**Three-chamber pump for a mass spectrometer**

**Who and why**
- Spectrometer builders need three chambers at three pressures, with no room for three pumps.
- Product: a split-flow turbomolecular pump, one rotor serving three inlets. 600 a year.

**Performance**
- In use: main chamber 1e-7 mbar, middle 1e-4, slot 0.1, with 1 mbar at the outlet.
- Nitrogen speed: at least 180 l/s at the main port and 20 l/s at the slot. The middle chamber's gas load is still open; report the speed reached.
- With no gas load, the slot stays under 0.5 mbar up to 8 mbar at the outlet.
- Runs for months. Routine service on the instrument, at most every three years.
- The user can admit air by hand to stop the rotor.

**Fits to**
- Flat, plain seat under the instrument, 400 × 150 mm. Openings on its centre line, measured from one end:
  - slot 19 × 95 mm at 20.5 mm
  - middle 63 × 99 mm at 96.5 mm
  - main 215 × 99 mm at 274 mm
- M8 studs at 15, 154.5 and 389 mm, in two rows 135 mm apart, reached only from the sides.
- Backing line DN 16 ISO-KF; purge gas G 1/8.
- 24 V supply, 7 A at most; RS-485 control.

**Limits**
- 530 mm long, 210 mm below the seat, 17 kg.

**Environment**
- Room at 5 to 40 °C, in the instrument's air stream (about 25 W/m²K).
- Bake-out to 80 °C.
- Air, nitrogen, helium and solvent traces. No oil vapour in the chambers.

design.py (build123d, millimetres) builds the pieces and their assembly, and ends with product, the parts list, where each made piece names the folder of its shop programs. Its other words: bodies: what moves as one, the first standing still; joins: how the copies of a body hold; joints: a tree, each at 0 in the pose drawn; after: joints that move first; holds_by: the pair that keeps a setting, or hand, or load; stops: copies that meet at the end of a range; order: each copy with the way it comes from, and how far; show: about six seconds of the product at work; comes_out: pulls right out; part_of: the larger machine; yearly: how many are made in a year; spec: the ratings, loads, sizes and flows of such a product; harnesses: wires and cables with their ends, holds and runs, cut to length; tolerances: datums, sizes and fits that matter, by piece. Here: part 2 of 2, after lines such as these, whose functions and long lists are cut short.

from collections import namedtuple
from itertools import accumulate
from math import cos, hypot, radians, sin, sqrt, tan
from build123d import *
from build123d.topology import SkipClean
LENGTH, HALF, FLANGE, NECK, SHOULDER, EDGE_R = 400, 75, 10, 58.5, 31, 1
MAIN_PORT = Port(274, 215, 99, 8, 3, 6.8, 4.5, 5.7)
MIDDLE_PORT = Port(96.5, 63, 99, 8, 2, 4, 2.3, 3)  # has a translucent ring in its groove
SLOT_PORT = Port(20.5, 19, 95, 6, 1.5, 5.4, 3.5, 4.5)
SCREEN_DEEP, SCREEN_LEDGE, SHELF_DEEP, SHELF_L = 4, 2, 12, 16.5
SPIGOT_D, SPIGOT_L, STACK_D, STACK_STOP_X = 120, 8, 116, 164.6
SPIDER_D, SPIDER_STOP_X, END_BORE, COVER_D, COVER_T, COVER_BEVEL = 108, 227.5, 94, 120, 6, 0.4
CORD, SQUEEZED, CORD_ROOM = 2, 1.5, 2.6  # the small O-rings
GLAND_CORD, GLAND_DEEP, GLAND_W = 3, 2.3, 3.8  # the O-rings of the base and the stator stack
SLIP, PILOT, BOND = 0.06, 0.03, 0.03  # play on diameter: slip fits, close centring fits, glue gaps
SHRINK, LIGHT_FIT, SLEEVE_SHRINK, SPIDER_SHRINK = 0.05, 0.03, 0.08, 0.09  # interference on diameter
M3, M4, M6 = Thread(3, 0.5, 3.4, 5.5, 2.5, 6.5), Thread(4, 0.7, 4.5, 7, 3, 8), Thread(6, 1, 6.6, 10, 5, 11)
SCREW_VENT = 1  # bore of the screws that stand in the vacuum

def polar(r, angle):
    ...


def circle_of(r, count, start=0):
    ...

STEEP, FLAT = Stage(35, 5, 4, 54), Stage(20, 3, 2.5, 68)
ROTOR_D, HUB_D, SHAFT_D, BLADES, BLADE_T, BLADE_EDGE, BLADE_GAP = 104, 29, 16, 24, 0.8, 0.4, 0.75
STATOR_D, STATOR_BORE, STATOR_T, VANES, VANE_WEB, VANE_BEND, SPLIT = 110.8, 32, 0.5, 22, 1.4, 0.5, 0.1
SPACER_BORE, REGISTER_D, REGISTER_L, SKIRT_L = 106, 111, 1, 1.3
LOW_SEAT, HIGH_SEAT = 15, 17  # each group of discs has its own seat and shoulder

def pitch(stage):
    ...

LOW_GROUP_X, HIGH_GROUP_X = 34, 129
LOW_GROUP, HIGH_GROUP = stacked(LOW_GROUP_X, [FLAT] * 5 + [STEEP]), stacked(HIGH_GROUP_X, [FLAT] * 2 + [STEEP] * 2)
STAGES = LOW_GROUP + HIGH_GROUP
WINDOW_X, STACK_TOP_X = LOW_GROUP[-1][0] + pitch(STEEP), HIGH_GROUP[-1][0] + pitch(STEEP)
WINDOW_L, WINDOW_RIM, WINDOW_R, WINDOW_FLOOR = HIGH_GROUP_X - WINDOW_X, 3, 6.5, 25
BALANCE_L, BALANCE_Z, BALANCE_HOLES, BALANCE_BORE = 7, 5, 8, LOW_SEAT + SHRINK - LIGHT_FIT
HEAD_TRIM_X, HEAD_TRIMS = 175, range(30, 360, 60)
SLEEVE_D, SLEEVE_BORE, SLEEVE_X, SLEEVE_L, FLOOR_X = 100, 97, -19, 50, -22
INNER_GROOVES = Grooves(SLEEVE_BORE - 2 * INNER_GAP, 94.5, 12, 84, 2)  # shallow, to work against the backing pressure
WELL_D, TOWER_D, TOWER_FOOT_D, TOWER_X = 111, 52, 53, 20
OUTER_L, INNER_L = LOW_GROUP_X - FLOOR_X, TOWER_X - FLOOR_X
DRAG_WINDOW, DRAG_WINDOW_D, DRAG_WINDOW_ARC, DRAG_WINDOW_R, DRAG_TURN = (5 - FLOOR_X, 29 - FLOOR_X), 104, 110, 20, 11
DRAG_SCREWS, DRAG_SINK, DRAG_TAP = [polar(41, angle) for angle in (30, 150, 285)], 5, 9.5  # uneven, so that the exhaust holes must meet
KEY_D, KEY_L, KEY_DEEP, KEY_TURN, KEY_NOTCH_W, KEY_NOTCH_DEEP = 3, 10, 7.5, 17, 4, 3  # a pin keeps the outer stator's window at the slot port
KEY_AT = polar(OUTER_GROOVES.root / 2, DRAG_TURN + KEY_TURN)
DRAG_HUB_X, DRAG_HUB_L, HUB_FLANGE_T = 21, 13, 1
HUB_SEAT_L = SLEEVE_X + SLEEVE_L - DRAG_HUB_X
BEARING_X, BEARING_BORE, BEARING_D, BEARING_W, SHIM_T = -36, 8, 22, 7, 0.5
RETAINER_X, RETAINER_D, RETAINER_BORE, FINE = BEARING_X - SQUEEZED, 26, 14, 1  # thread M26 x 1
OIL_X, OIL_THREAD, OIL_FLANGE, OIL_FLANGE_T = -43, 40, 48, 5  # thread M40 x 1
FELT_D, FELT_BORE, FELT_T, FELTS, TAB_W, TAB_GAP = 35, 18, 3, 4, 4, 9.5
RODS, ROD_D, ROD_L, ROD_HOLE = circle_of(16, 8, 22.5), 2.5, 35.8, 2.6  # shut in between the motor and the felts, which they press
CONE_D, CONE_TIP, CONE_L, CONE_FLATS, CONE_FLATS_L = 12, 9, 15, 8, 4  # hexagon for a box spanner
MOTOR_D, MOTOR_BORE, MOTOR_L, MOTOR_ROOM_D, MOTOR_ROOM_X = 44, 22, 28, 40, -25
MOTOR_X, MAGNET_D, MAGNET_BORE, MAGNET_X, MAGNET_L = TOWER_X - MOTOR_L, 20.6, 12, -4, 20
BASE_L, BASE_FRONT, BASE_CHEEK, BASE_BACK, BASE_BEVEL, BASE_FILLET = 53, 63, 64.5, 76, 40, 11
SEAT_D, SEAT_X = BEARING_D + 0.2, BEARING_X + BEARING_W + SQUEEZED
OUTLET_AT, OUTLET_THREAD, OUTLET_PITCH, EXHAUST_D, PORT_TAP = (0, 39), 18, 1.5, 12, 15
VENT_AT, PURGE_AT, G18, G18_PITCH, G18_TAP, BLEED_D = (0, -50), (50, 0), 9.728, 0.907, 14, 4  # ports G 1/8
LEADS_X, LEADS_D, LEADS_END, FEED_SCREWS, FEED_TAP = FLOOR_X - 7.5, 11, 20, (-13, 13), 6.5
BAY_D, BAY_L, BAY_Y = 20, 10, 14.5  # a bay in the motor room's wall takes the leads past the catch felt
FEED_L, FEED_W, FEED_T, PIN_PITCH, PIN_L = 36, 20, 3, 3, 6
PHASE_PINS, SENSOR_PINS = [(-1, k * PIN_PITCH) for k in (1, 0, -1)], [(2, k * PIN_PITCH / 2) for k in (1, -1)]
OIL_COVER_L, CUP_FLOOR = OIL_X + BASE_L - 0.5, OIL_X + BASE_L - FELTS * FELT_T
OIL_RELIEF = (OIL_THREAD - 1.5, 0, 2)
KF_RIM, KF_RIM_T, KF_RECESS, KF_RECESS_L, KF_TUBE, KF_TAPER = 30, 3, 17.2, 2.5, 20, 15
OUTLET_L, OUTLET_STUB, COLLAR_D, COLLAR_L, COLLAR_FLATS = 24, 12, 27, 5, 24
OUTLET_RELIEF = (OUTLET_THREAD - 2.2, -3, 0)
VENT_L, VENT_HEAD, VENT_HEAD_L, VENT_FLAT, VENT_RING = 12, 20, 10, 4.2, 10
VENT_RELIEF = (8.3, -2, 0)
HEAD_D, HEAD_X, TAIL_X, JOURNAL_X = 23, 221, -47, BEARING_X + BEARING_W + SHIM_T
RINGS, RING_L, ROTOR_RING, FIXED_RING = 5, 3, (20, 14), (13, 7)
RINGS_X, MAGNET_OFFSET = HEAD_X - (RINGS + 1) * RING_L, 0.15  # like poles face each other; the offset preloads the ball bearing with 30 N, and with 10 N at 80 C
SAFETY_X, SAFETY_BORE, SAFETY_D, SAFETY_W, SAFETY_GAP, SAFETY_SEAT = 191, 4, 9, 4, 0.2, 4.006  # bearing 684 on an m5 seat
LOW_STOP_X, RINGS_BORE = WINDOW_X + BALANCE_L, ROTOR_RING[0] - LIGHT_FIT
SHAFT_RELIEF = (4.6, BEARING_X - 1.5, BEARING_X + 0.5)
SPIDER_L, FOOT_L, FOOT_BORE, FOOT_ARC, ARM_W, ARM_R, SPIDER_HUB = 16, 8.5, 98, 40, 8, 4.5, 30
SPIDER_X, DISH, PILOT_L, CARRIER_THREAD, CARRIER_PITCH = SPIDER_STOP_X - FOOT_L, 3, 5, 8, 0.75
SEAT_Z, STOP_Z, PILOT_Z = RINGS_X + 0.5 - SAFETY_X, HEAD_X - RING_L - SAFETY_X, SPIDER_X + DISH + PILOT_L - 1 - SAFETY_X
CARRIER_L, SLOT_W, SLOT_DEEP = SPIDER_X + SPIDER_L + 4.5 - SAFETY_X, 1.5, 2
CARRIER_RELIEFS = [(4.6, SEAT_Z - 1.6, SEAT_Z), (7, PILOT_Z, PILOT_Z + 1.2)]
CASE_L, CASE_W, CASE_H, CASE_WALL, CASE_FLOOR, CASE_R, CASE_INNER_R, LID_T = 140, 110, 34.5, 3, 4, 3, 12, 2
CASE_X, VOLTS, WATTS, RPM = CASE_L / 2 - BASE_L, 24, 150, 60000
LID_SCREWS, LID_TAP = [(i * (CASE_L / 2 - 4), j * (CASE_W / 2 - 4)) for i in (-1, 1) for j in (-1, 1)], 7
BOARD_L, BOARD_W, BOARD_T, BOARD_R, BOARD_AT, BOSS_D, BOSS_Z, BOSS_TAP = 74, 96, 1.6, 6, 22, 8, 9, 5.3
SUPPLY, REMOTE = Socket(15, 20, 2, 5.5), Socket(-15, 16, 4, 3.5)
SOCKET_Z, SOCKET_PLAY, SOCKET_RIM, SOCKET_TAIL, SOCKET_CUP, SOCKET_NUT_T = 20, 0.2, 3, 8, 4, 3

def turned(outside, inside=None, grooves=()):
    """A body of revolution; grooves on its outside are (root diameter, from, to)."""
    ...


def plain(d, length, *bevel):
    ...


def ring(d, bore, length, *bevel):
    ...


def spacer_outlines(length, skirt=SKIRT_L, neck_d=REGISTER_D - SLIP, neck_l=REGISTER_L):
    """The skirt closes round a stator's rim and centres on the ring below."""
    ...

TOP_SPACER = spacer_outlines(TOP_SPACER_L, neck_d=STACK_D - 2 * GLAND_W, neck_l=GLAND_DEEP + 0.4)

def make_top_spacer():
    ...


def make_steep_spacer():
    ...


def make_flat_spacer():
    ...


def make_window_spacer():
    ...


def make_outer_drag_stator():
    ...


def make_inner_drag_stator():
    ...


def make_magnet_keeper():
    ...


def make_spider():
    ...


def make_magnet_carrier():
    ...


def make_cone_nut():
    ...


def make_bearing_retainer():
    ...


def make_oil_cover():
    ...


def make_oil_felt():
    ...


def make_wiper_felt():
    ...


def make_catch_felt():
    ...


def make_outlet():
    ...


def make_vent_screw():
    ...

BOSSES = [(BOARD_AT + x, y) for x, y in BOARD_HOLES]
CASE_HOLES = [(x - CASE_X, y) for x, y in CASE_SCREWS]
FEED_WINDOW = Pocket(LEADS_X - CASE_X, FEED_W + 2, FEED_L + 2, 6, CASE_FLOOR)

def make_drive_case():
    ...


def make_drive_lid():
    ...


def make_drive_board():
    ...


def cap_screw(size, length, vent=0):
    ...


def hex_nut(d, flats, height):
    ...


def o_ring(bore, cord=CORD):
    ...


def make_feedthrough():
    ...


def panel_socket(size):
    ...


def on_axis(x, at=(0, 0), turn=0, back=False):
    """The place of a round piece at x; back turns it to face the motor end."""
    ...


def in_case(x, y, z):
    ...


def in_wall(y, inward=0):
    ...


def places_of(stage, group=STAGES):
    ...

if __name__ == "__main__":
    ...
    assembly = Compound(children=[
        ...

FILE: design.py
        *[on_axis(x + STATOR_T) * make_steep_spacer() for x in places_of(STEEP)[:-1]],  # Steep spacer
        *[on_axis(x + STATOR_T) * make_flat_spacer() for x in places_of(FLAT)],  # Flat spacer
        on_axis(WINDOW_X) * make_window_spacer(),  # Window spacer-1
        on_axis(HIGH_GROUP[-1][0] + STATOR_T) * make_top_spacer(),  # Top spacer-1
        on_axis(STACK_STOP_X - GLAND_DEEP / 2) * o_ring(108, GLAND_CORD),  # Stack seal-1
        on_axis(FLOOR_X - KEY_DEEP, KEY_AT) * turned(plain(KEY_D, KEY_L, 0.3), plain(1.8, KEY_L)),  # Stator pin-1
        on_axis(FLOOR_X, turn=DRAG_TURN) * make_outer_drag_stator(),  # Outer drag stator-1
        on_axis(FLOOR_X) * make_inner_drag_stator(),  # Inner drag stator-1
        *[on_axis(FLOOR_X + INNER_L - DRAG_SINK, at) * cap_screw(M4, 45, SCREW_VENT) for at in DRAG_SCREWS],  # Drag stator screw
        on_axis(SPIDER_X) * make_spider(),  # Spider-1
        on_axis(SAFETY_X - MAGNET_OFFSET) * make_magnet_carrier(),  # Magnet carrier-1
        on_axis(SPIDER_X + SPIDER_L) * hex_nut(CARRIER_THREAD, 13, 4),  # Carrier lock nut-1
        *[on_axis(RINGS_X - MAGNET_OFFSET + k * RING_L) * ring(*FIXED_RING, RING_L, 0.3) for k in range(RINGS)],  # Fixed magnet
        on_axis(RINGS_X - MAGNET_OFFSET, back=True) * hex_nut(M6.d, 10, 5.2),  # Magnet nut-1
        *[on_axis(RINGS_X + k * RING_L) * ring(*ROTOR_RING, RING_L, 0.3) for k in range(RINGS)],  # Rotor magnet
        on_axis(HEAD_X - RING_L) * make_magnet_keeper(),  # Magnet keeper-1
        on_axis(SAFETY_X - MAGNET_OFFSET) * ring(5.6, SAFETY_BORE, SAFETY_W, 0.1),  # Safety bearing-1
        on_axis(SAFETY_X - MAGNET_OFFSET) * ring(SAFETY_D, 6.1, SAFETY_W, 0.2),  # Safety bearing outer ring-1
        on_axis(BEARING_X) * ring(12.5, BEARING_BORE, BEARING_W, 0.3),  # Bearing inner ring-1
        on_axis(BEARING_X) * ring(BEARING_D, 13, BEARING_W, 0.3),  # Bearing outer ring-1
        on_axis(BEARING_X + BEARING_W) * ring(12, BEARING_BORE + 0.2, SHIM_T),  # Shim-1
        on_axis(BEARING_X + BEARING_W / 2) * o_ring(BEARING_D),  # Radial damping ring-1
        *[on_axis(x) * o_ring(18) for x in (SEAT_X - SQUEEZED / 2, RETAINER_X + SQUEEZED / 2)],  # Axial damping ring
        on_axis(OIL_X) * make_bearing_retainer(),  # Bearing retainer-1
        on_axis(BEARING_X - CONE_L) * make_cone_nut(),  # Cone nut-1
        *[on_axis(MOTOR_X - ROD_L, at) * turned(plain(ROD_D, ROD_L)) for at in RODS],  # Porous rod
        on_axis(MOTOR_ROOM_X) * make_catch_felt(),  # Catch felt-1
        *[on_axis(OIL_X - k * FELT_T) * make_oil_felt() for k in range(FELTS, 1, -1)],  # Oil felt
        on_axis(OIL_X - FELT_T) * make_wiper_felt(),  # Wiper felt-1
        on_axis(-BASE_L) * make_oil_cover(),  # Oil cover-1
        on_axis(SQUEEZED / 2 - BASE_L) * o_ring(OIL_THREAD),  # Oil cover seal-1
        on_axis(-BASE_L, OUTLET_AT, back=True) * make_outlet(),  # Outlet-1
        on_axis(SQUEEZED / 2 - BASE_L, OUTLET_AT) * o_ring(OUTLET_THREAD),  # Outlet seal-1
        *[on_axis(SQUEEZED / 2 - BASE_L, at) * o_ring(VENT_RING) for at in (VENT_AT, PURGE_AT)],  # Plug seal
        on_axis(-BASE_L, VENT_AT, back=True) * make_vent_screw(),  # Vent screw-1
        on_axis(-BASE_L, PURGE_AT, back=True) * make_vent_screw(),  # Purge plug-1
        on_axis(MOTOR_X) * ring(MOTOR_D - BOND, MOTOR_BORE, MOTOR_L, 0.5),  # Motor stator-1
        on_axis(MAGNET_X) * ring(MAGNET_D, MAGNET_BORE, MAGNET_L, 0.4),  # Motor rotor-1
        in_case(FEED_WINDOW.x, 0, 0) * make_feedthrough(),  # Feedthrough-1
        in_case(FEED_WINDOW.x, 0, -SQUEEZED / 2) * o_ring(LEADS_D),  # Feedthrough seal-1
        *[in_case(FEED_WINDOW.x, y, FEED_T) * cap_screw(M3, 8) for y in FEED_SCREWS],  # Feedthrough screw
        in_case(0, 0, 0) * make_drive_case(),  # Drive case-1
        *[in_case(x, y, CASE_FLOOR) * cap_screw(M4, 12) for x, y in CASE_HOLES],  # Case screw
        in_case(BOARD_AT, 0, BOSS_Z) * make_drive_board(),  # Drive board-1
        *[in_case(x, y, BOSS_Z + BOARD_T) * cap_screw(M3, 6) for x, y in BOSSES],  # Board screw
        in_wall(SUPPLY.y) * panel_socket(SUPPLY),  # Supply socket-1
        in_wall(REMOTE.y) * panel_socket(REMOTE),  # Remote socket-1
        in_wall(SUPPLY.y, CASE_WALL + SOCKET_NUT_T) * hex_nut(SUPPLY.d, SUPPLY.d + SOCKET_RIM, SOCKET_NUT_T),  # Supply socket nut-1
        in_wall(REMOTE.y, CASE_WALL + SOCKET_NUT_T) * hex_nut(REMOTE.d, REMOTE.d + SOCKET_RIM, SOCKET_NUT_T),  # Socket nut-1
        in_case(0, 0, CASE_H) * make_drive_lid(),  # Drive lid-1
        *[in_case(x, y, CASE_H + LID_T) * cap_screw(M3, 8) for x, y in LID_SCREWS],  # Lid screw
    ])


def made(name, material="aluminium 6061-T6", finish="aluminium", **more):
    return {name: {"folder": name.lower().replace(" ", "_"), "material": material, "finish": finish, **more}}


def bought(name, what, material="stainless steel 304", finish="stainless steel", **more):
    return {name: {"bought": what, "material": material, "finish": finish, **more}}


def rubber(name, what, **more):
    return bought(name, what, "rubber FKM", "black rubber", **more)


def thread(male, d, lead, low, high, at=(0, 0)):
    return {"male": male, "d": d, "pitch": lead, "from": [*at, low], "to": [*at, high]}


def on_round(d, z):
    return [*polar(d / 2, 20), z]


def fit(size, d, z, point=on_round):
    return {"at": point(d, z), "size": size}


def level(band, d, z, point=on_round):
    return {"at": point(d, z), "place": band}


def limits(datum, *features):
    return {"datums": [datum], "features": list(features)}


def in_housing(d, x):
    return [x, d / 2, 0]


def hub_limits(bore, length, *more):
    return limits(on_round(HUB_D - 4, 0), fit("JS6", bore, 2), level(0.02, HUB_D - 4, length), *more)


def spacer_limits(outside, inside):
    (d, _), (_, step), (neck_d, _), (_, length, _) = outside
    top = [fit("h8", neck_d, step + 0.5), level(0.02, SPACER_BORE + 2, length)] if neck_d == REGISTER_D - SLIP else [level(0.03, REGISTER_D, step)]
    return limits(on_round(SPACER_BORE + 2, 0), fit("h7", d, 1), fit("H8", REGISTER_D, inside[0][1] / 2), *top)


def copies(name, count):
    return [f"{name}-{k + 1}" for k in range(count)]


def put(way, travel, *names):
    """One step for each name, or for each list of names that go in together."""
    return [{"put": name if isinstance(name, list) else [name], "from": way, "travel": travel} for name in names]


FAR, NEAR, BACK, FRONT, UP, DOWN = [1, 0, 0], [-1, 0, 0], [0, 1, 0], [0, -1, 0], [0, 0, 1], [0, 0, -1]
NUMBERED = [("Steep" if stage is STEEP else "Flat", places_of(stage).index(x) + 1) for x, stage in STAGES]
LOW_DISCS = [*copies("Flat rotor disc", len(places_of(FLAT, LOW_GROUP))), "Steep rotor disc-1"]
HIGH_DISCS = [*copies("Upper flat rotor disc", len(places_of(FLAT, HIGH_GROUP))), *copies("Upper steep rotor disc", len(places_of(STEEP, HIGH_GROUP)))]
SHRUNK = ["Drag hub-1", *LOW_DISCS, "Balance ring-1", *HIGH_DISCS]
PORT_SEALS = ["Main port seal-1", "Middle port seal-1", "Slot port seal-1"]
MOTOR = "frameless brushless motor 44 x 28, 2 poles, 24 V 150 W, 60000 rpm, vacuum potted, 10k NTC B3950 in the winding"
BEARING = "hybrid ball bearing 608, 8 x 22 x 7, open, silicon nitride balls, polyamide-imide cage, P4, 90000 rpm in oil"
SAFETY_BEARING = "hybrid touchdown ball bearing 684, 4 x 9 x 4, open, full of silicon nitride balls, dry for vacuum, radial play 20 to 28 um"
PLUG_THREAD = [thread(True, G18, G18_PITCH, -VENT_L, VENT_RELIEF[1])]


def stack_steps(stages):
    return [step for kind, n in stages for step in (*put(DOWN, 60, f"{kind} stator half-{2 * n - 1}"), *put(UP, 60, f"{kind} stator half-{2 * n}"),
                                                    *put(FAR, 200, "Top spacer-1" if (kind, n) == NUMBERED[-1] else f"{kind} spacer-{n}"))]


def soldered(copy, place, pins, out):
    points = [(place * Pos(*at)).position for at in pins]
    return {"on": copy, "by": "solder", "at": list(sum(points, Vector()) / len(pins)), "out": out, "pins": {str(k + 1): list(at) for k, at in enumerate(points)}}


def feed_pins(side, pins):
    return soldered("Feedthrough-1", in_case(FEED_WINDOW.x, 0, side * PIN_L), pins, [0, side, 0])


def socket_cups(copy, size):
    return soldered(copy, in_wall(size.y, SOCKET_TAIL + SOCKET_CUP), circle_of(size.pins_r, size.pins, 90), FAR)


def wires(size, amps, first=1, **colours):
    return [[net, f"a.{k}", f"b.{k}", f"{size} PTFE {colour}", amps] for k, (net, colour) in enumerate(colours.items(), first)]


def to_board(name, end, plug, length, cores):
    return {"name": name, "after": "Socket nut-1", "ends": {"a": end, "b": {"board": "Drive board-1", "ref": plug}}, "runs": [["a", length, "b"]], "wires": cores}


PHASES, SENSOR = wires("AWG20", 5, U="brown", V="orange", W="yellow"), {"MOTOR_HEAT": "white", "GND": "black"}
IN_BAY = [[x, BAY_Y + BAY_D / 2 - 2, HALF] for x in (MOTOR_ROOM_X + BAY_L / 2, MOTOR_ROOM_X)]
SLACK = [[LEADS_X + x, MOTOR_ROOM_D / 2 + 8 + 4.5 * k, HALF + z] for k, (x, z) in enumerate(2 * circle_of(3.5, 4, 180))]  # coiled in the passage after soldering

product = {
    "name": "Split-flow turbomolecular pump",
    "yearly": 600,
    "part_of": "mass spectrometer",
    "pieces": {
        **made("Housing", "aluminium 6063-T6"),
        **made("End cover"),
        **made("Base", threads=[thread(False, OIL_THREAD, FINE, SQUEEZED - BASE_L, OIL_X - 2), thread(False, RETAINER_D, FINE, OIL_X, RETAINER_X - 2),
                                thread(False, OUTLET_THREAD, OUTLET_PITCH, SQUEEZED - BASE_L, PORT_TAP - BASE_L, OUTLET_AT)]),
        **made("Main screen", "stainless steel 304", "stainless steel", flexible=True),
        **made("Middle screen", "stainless steel 304", "stainless steel", flexible=True),
        # Its M6 thread and the cone nut's are left-handed, so that run-up and the wiper's drag tighten the nut.
        **made("Shaft", "stainless steel 304", "stainless steel", threads=[thread(True, M6.d, M6.pitch, TAIL_X, SHAFT_RELIEF[1])]),
        **made("Steep rotor disc", "aluminium 7075-T6"),
        **made("Flat rotor disc", "aluminium 7075-T6"),
        **made("Upper steep rotor disc", "aluminium 7075-T6"),
        **made("Upper flat rotor disc", "aluminium 7075-T6"),
        **made("Balance ring", "aluminium 7075-T6"),
        **made("Drag hub", "aluminium 7075-T6"),
        **made("Steep stator half", "aluminium 5052-H32"),  # all stators are of precision strip, within 0.015 in thickness
        **made("Flat stator half", "aluminium 5052-H32"),
        **made("Steep spacer"),
        **made("Flat spacer"),
        **made("Window spacer"),
        **made("Top spacer"),
        **made("Outer drag stator"),
        **made("Inner drag stator"),
        **made("Spider", threads=[thread(False, CARRIER_THREAD, CARRIER_PITCH, DISH + PILOT_L, SPIDER_L)]),
        **made("Magnet carrier", "stainless steel 303", "stainless steel",
               threads=[thread(True, CARRIER_THREAD, CARRIER_PITCH, CARRIER_RELIEFS[1][2], CARRIER_L), thread(True, M6.d, M6.pitch, SAFETY_W, CARRIER_RELIEFS[0][1])]),
        **made("Magnet keeper", "aluminium 7075-T6"),
        **made("Bearing retainer", threads=[thread(True, RETAINER_D, FINE, 0, RETAINER_X - OIL_X)]),
        **made("Cone nut", "stainless steel 303", "stainless steel", threads=[thread(False, M6.d, M6.pitch, 0, CONE_L)]),
        **made("Oil felt", "felt", "felt"),  # the reservoir's four felts are soaked in turbo pump oil
        **made("Wiper felt", "felt", "felt"),
        **made("Catch felt", "felt", "felt"),
        **made("Oil cover", threads=[thread(True, OIL_THREAD, FINE, OIL_RELIEF[2], OIL_COVER_L)]),
        **made("Outlet", "stainless steel 304", "stainless steel", threads=[thread(True, OUTLET_THREAD, OUTLET_PITCH, -OUTLET_STUB, OUTLET_RELIEF[1])]),
        **made("Vent screw", "stainless steel 304", "stainless steel", threads=PLUG_THREAD),
        **made("Purge plug", "stainless steel 304", "stainless steel", threads=PLUG_THREAD, folder="vent_screw"),
        **made("Drive case"),
        **made("Drive lid", "aluminium 5052-H32"),
        **made("Drive board", "FR4", "green"),  # its controller needs firmware, which is not part of this design
        **bought("Cover screw", "ISO4762 M4x8"),
        **bought("Base screw", "ISO4762 M6x50"),
        **bought("Drag stator screw", "ISO4762 M4x45 vented"),
        **bought("Feedthrough screw", "ISO4762 M3x8"),
        **bought("Case screw", "ISO4762 M4x12"),
        **bought("Board screw", "ISO4762 M3x6"),
        **bought("Lid screw", "ISO4762 M3x8"),
        **bought("Balance screw", "ISO4026 M2x3"),  # number, holes and lengths (2 to 6) are found on the whole rotor at speed; a dot of vacuum epoxy locks each
        **bought("Drag sleeve", "filament-wound carbon fibre tube 100 h7 x 97 H6 x 50, ground, hoop modulus 150 GPa, cross-wound inner plies",
                 "carbon fibre in epoxy", "black plastic", grams=36),
        **bought("Stator pin", "slotted spring pin ISO 8752 3 x 10, stainless", "stainless spring steel 301", grams=0.3),
        **bought("Carrier lock nut", "thin hexagon nut DIN 439, M8 x 0.75", grams=3, threads=[thread(False, CARRIER_THREAD, CARRIER_PITCH, 0, 4)]),
        **bought("Magnet nut", "ISO4032 M6"),
        **bought("Shim", "shim ring 8 x 12 x 0.5", grams=0.2),  # chosen to centre the blades between the stators
        **bought("Safety bearing", SAFETY_BEARING, "stainless steel 440C", grams=0.3),
        **bought("Safety bearing outer ring", SAFETY_BEARING, "stainless steel 440C", grams=0.6),
        **bought("Bearing inner ring", BEARING, "stainless steel 440C", grams=3),
        **bought("Bearing outer ring", BEARING, "stainless steel 440C", grams=7),
        **bought("Fixed magnet", "ring magnet 13 x 7 x 3, magnetised along, neodymium N42SH", "magnet NdFeB", "nickel", grams=2.1),
        **bought("Rotor magnet", "ring magnet 20 x 14 x 3, outside ground js5, magnetised along, neodymium N42SH", "magnet NdFeB", "nickel", grams=3.6),
        **bought("Motor stator", MOTOR, "laminated steel and copper, potted", "black plastic", grams=170),
        **bought("Motor rotor", MOTOR, "samarium-cobalt magnet in a steel sleeve", grams=35),
        **bought("Porous rod", "sintered porous polypropylene wick 2.5 x 35.8", "PP", "white plastic", grams=0.1),
        **bought("Feedthrough", "glass-sealed vacuum feedthrough, 5 pins, 10 A, oval flange", grams=17),
        **bought("Supply socket", "round panel socket 20 mm, 2 pins, 10 A", "zinc", "nickel", grams=19, threads=[thread(True, SUPPLY.d, FINE, -SOCKET_TAIL, 0)]),
        **bought("Remote socket", "round panel socket 16 mm, 4 pins, 125 V, 5 A", "zinc", "nickel", grams=10, threads=[thread(True, REMOTE.d, FINE, -SOCKET_TAIL, 0)]),
        **bought("Supply socket nut", "panel nut M20 x 1", "brass", "nickel", grams=4, threads=[thread(False, SUPPLY.d, FINE, 0, SOCKET_NUT_T)]),
        **bought("Socket nut", "panel nut M16 x 1", "brass", "nickel", grams=3, threads=[thread(False, REMOTE.d, FINE, 0, SOCKET_NUT_T)]),
        **rubber("Main port seal", "O-ring FKM 199.3 x 5.7", grams=31),
        **bought("Middle port seal", "O-ring FKM 101 x 3, translucent", "rubber FKM", "clear", grams=4),
        **rubber("Slot port seal", "O-ring FKM 71 x 4.5", grams=7),
        **rubber("Cover seal", "ORING 93.5x2"),
        **rubber("Base seal", "ORING 115x3"),
        **rubber("Stack seal", "ORING 108x3"),
        **rubber("Oil cover seal", "ORING 40x2"),
        **rubber("Outlet seal", "ORING 18x2"),
        **rubber("Plug seal", "ORING 10x2"),
        **rubber("Feedthrough seal", "ORING 11x2"),
        **rubber("Radial damping ring", "ORING 22x2"),
        **rubber("Axial damping ring", "ORING 18x2"),
    },
    "bodies": {
        "housing": ["Housing-1"],
        "rotor": ["Shaft-1", *SHRUNK, *copies("Balance screw", 3), "Drag sleeve-1", *copies("Rotor magnet", RINGS), "Magnet keeper-1", "Motor rotor-1", "Shim-1", "Bearing inner ring-1", "Cone nut-1"],
        "vent screw": ["Vent screw-1"],
        "safety ring": ["Safety bearing outer ring-1"],
    },
    "joins": [
        # Each group is stacked in a fixture at 150 C; the shaft, chilled in liquid nitrogen, drops in to its shoulder in one stroke.
        *[[name, "Shaft-1", "press"] for name in SHRUNK],
        *[[name, "Shaft-1", "press"] for name in (*copies("Rotor magnet", RINGS), "Magnet keeper-1")],
        ["Spider-1", "Housing-1", "press"],  # shrunk into the warm housing
        *[[name, "Housing-1", "press"] for name in PORT_SEALS],  # held by their stretch until the instrument's face squeezes them
        *[[name, "Housing-1", "clamp"] for name in ("Main screen-1", "Middle screen-1")],  # their edges spring outward
        ["Safety bearing-1", "Magnet carrier-1", "press"],
        ["Drag sleeve-1", "Drag hub-1", "press"],  # wetted with epoxy and pushed onto the chilled hub as far as its flange
        ["Stator pin-1", "Base-1", "press"],
        ["Catch felt-1", "Base-1", "press"],
        ["Motor rotor-1", "Shaft-1", "glue"],
        ["Motor stator-1", "Base-1", "glue"],
    ],
    "joints": [
        {"name": "rotor", "type": "hinge", "on": "housing", "moves": "rotor", "at": [BEARING_X + BEARING_W / 2, 0, HALF], "axis": FAR},  # its far end floats in the magnets
        {"name": "touchdown", "type": "hinge", "on": "housing", "moves": "safety ring", "at": [SAFETY_X + SAFETY_W / 2, 0, HALF], "axis": FAR},  # turns only when the rotor lands on it
        {"name": "vent", "type": "screw", "on": "housing", "moves": "vent screw", "at": [-BASE_L, VENT_AT[0], HALF + VENT_AT[1]], "axis": NEAR,
         "pitch": G18_PITCH, "range": [0, 360 * VENT_L / G18_PITCH], "comes_out": True, "holds_by": ["Plug seal-1", "Vent screw-1"]},
    ],
    "stops": [{"joint": "vent", "at": 0, "between": ["Vent screw-1", "Base-1"]}],
    "order": [
        {"group": "rotor", "steps": [
            {"put": ["Shaft-1"]},
            *put(NEAR, 220, *SHRUNK[::-1], "Drag sleeve-1", "Motor rotor-1"),
            *put(FAR, 25, *copies("Rotor magnet", RINGS), "Magnet keeper-1"),
            *put(NEAR, 75, "Balance screw-1"),
            *put(BACK, 10, "Balance screw-2"),
            *put([0, *polar(1, HEAD_TRIMS[2])], 10, "Balance screw-3"),
        ]},
        {"put": ["Base-1"]},
        *put(FAR, 60, "Stator pin-1", "Catch felt-1"),
        *put(NEAR, 70, copies("Porous rod", len(RODS))),
        *put(FAR, 60, "Motor stator-1", "Base seal-1", "Inner drag stator-1", copies("Drag stator screw", 3), "Outer drag stator-1"),
        *put(BACK, 20, "Feedthrough seal-1", "Feedthrough-1", copies("Feedthrough screw", 2)),
        *put(NEAR, 40, "Axial damping ring-1", "Radial damping ring-1"),
        *put(FAR, 100, "@rotor"),
        *put(NEAR, 40, "Shim-1", ["Bearing inner ring-1", "Bearing outer ring-1"], "Axial damping ring-2", "Bearing retainer-1", "Cone nut-1"),
        *stack_steps(NUMBERED[:len(LOW_GROUP)]),
        *put(FAR, 200, "Window spacer-1"),
        *stack_steps(NUMBERED[len(LOW_GROUP):]),
        *put(FAR, 70, "Stack seal-1"),
        {"group": "magnet bearing", "steps": [
            {"put": ["Magnet carrier-1"]},
            *put(NEAR, 30, *copies("Fixed magnet", RINGS)[::-1], "Magnet nut-1", ["Safety bearing-1", "Safety bearing outer ring-1"]),
            *put(FAR, 30, "Spider-1", "Carrier lock nut-1"),
        ]},
        {"group": "shell", "steps": [{"put": ["Housing-1"]}, *put(NEAR, 250, "@magnet bearing")]},
        *put(FAR, 230, "@shell"),
        *put(NEAR, 70, copies("Base screw", 4)),
        {"group": "end cover", "steps": [{"put": ["End cover-1"]}, *put(NEAR, 15, "Cover seal-1")]},
        *put(FAR, 25, "@end cover", copies("Cover screw", 3)),
        {"group": "reservoir", "steps": [{"put": ["Oil cover-1"]}, *put(FAR, 20, "Oil cover seal-1", *copies("Oil felt", FELTS - 1), "Wiper felt-1")]},
        *put(NEAR, 25, "Outlet seal-1", "Outlet-1", "@reservoir", copies("Plug seal", 2), ["Vent screw-1", "Purge plug-1"]),
        *put(BACK, 50, "Drive case-1", copies("Case screw", 4), "Drive board-1", copies("Board screw", 4)),
        *put(NEAR, 20, ["Supply socket-1", "Remote socket-1"]),
        {"put": ["Supply socket nut-1", "Socket nut-1"], "path": [[12, 0, 0], [0, 40, 0]]},
        *put(BACK, 20, "Drive lid-1", copies("Lid screw", 4)),
        *put(FRONT, 15, ["Main screen-1", "Middle screen-1"], PORT_SEALS),
    ],
    "tolerances": {
        "Steep rotor disc": hub_limits(LOW_SEAT, pitch(STEEP)),
        "Flat rotor disc": hub_limits(LOW_SEAT, pitch(FLAT)),
        "Upper steep rotor disc": hub_limits(HIGH_SEAT, pitch(STEEP)),
        "Upper flat rotor disc": hub_limits(HIGH_SEAT, pitch(FLAT)),
        "Balance ring": hub_limits(BALANCE_BORE, BALANCE_L),
        "Drag hub": hub_limits(LOW_SEAT, DRAG_HUB_L, fit("js6", SLEEVE_BORE + SLEEVE_SHRINK, HUB_SEAT_L / 2)),
        "Shaft": limits(on_round(BEARING_BORE + 2, JOURNAL_X), fit("js5", BEARING_BORE, JOURNAL_X - 3), fit("h6", MAGNET_BORE - BOND, 0),
                        fit("js5", LOW_SEAT + SHRINK, LOW_GROUP_X), fit("js5", HIGH_SEAT + SHRINK, STACK_TOP_X - 9), fit("JS5", RINGS_BORE, RINGS_X + 9),
                        level(0.03, SHAFT_D - 0.3, LOW_STOP_X), level(0.03, HEAD_D - 2, STACK_TOP_X)),
        "Magnet keeper": {"features": [fit("js6", RINGS_BORE + SHRINK, RING_L / 2)]},
        "Magnet carrier": {"features": [fit("js5", SAFETY_SEAT, SAFETY_W / 2), fit("h7", FIXED_RING[0] - PILOT, PILOT_Z - 2)]},
        "Spider": {"features": [{"at": [(SPIDER_D + SPIDER_SHRINK) / 2, 0, FOOT_L / 2], "size": "js6"}, fit("H7", FIXED_RING[0], DISH + 2)]},
        "Steep spacer": spacer_limits(*spacer_outlines(pitch(STEEP) - STATOR_T)),
        "Flat spacer": spacer_limits(*spacer_outlines(pitch(FLAT) - STATOR_T)),
        "Window spacer": spacer_limits(*spacer_outlines(WINDOW_L, SKIRT_L - STATOR_T)),
        "Top spacer": spacer_limits(*TOP_SPACER),
        "Outer drag stator": limits([WELL_D / 2 - 1, 0, 0], fit("h7", STACK_D - SLIP, OUTER_L - 3), fit("h8", REGISTER_D - SLIP, OUTER_L - 0.5), level(0.02, REGISTER_D - 2, OUTER_L)),
        "Inner drag stator": {"features": [fit("H7", TOWER_D, INNER_L - 3), {"at": [INNER_GROOVES.crest / 2, 0, INNER_GROOVES.lead / 4], "size": "js7"}]},
        "Base": limits(on_round(SPIGOT_D + 6, 0), fit("h6", SPIGOT_D - PILOT, 1), fit("h7", TOWER_D - PILOT, TOWER_X - 3), fit("H7", MOTOR_D, 0),
                       fit("H7", SEAT_D, SEAT_X - 2), level(0.03, WELL_D - 2, FLOOR_X)),
        "Housing": limits(in_housing(SPIGOT_D + 10, 0), fit("H7", SPIGOT_D, SPIGOT_L - 2, in_housing), fit("H7", STACK_D, LOW_GROUP_X, in_housing),
                          fit("JS6", SPIDER_D, SPIDER_X + FOOT_L / 2, in_housing), level(0.05, REGISTER_D, STACK_STOP_X, in_housing)),
    },
    "harnesses": [
        {"name": "Motor leads", "after": "Motor stator-1", "wires": PHASES + wires("AWG28", 0.01, len(PHASES) + 1, **SENSOR), "runs": [["a", 100, *IN_BAY, *SLACK, "b"]],
         "ends": {"a": {"on": "Motor stator-1", "by": "lead", "at": [MOTOR_X, 15, HALF], "out": NEAR, "row": UP, "pitch": 1.6}, "b": feed_pins(-1, PHASE_PINS + SENSOR_PINS)}},
        to_board("Motor link", feed_pins(1, PHASE_PINS), "J2", 55, PHASES),
        to_board("Sensor link", feed_pins(1, SENSOR_PINS), "J5", 52, wires("AWG28", 0.01, **SENSOR)),
        to_board("Supply", socket_cups("Supply socket-1", SUPPLY), "J1", 52, wires("AWG16", WATTS / VOLTS, VIN="red", GND="black")),
        to_board("Remote", socket_cups("Remote socket-1", REMOTE), "J3", 56, wires("AWG24", 0.1, RS485_A="white", RS485_B="blue", START="green", GND="black")),
    ],
    "spec": {
        "size": [OUTLET_L + BASE_L + LENGTH, None, 2 * HALF], "grams": 15300, "volts": VOLTS, "watts": WATTS, "rpm": RPM,
        "mbar": 1e-7, "bake_c": 80, "range_c": [5, 40], "vacuum": ["Housing-1", "End cover-1", "Base-1", "Oil cover-1", "Outlet-1"],
        "mates": [["Outlet-1", "KF16 flange", [-BASE_L - OUTLET_L, 0, HALF + OUTLET_AT[1]], NEAR], ["Base-1", "G1/8"]],
        "flows": [{"of": "nitrogen", "in": [port.x, SHELF_DEEP / 2 - HALF, HALF], "out": [KF_RIM_T - BASE_L - OUTLET_L, 0, HALF + OUTLET_AT[1]]} for port in (MAIN_PORT, MIDDLE_PORT, SLOT_PORT)],
    },
    "show": [{"move": {"rotor": 360}, "seconds": 1.5}, {"move": {"rotor": 2520}, "seconds": 3.5, "steady": True}, {"move": {"rotor": 2880, "vent": 360}, "seconds": 1.5}],
}
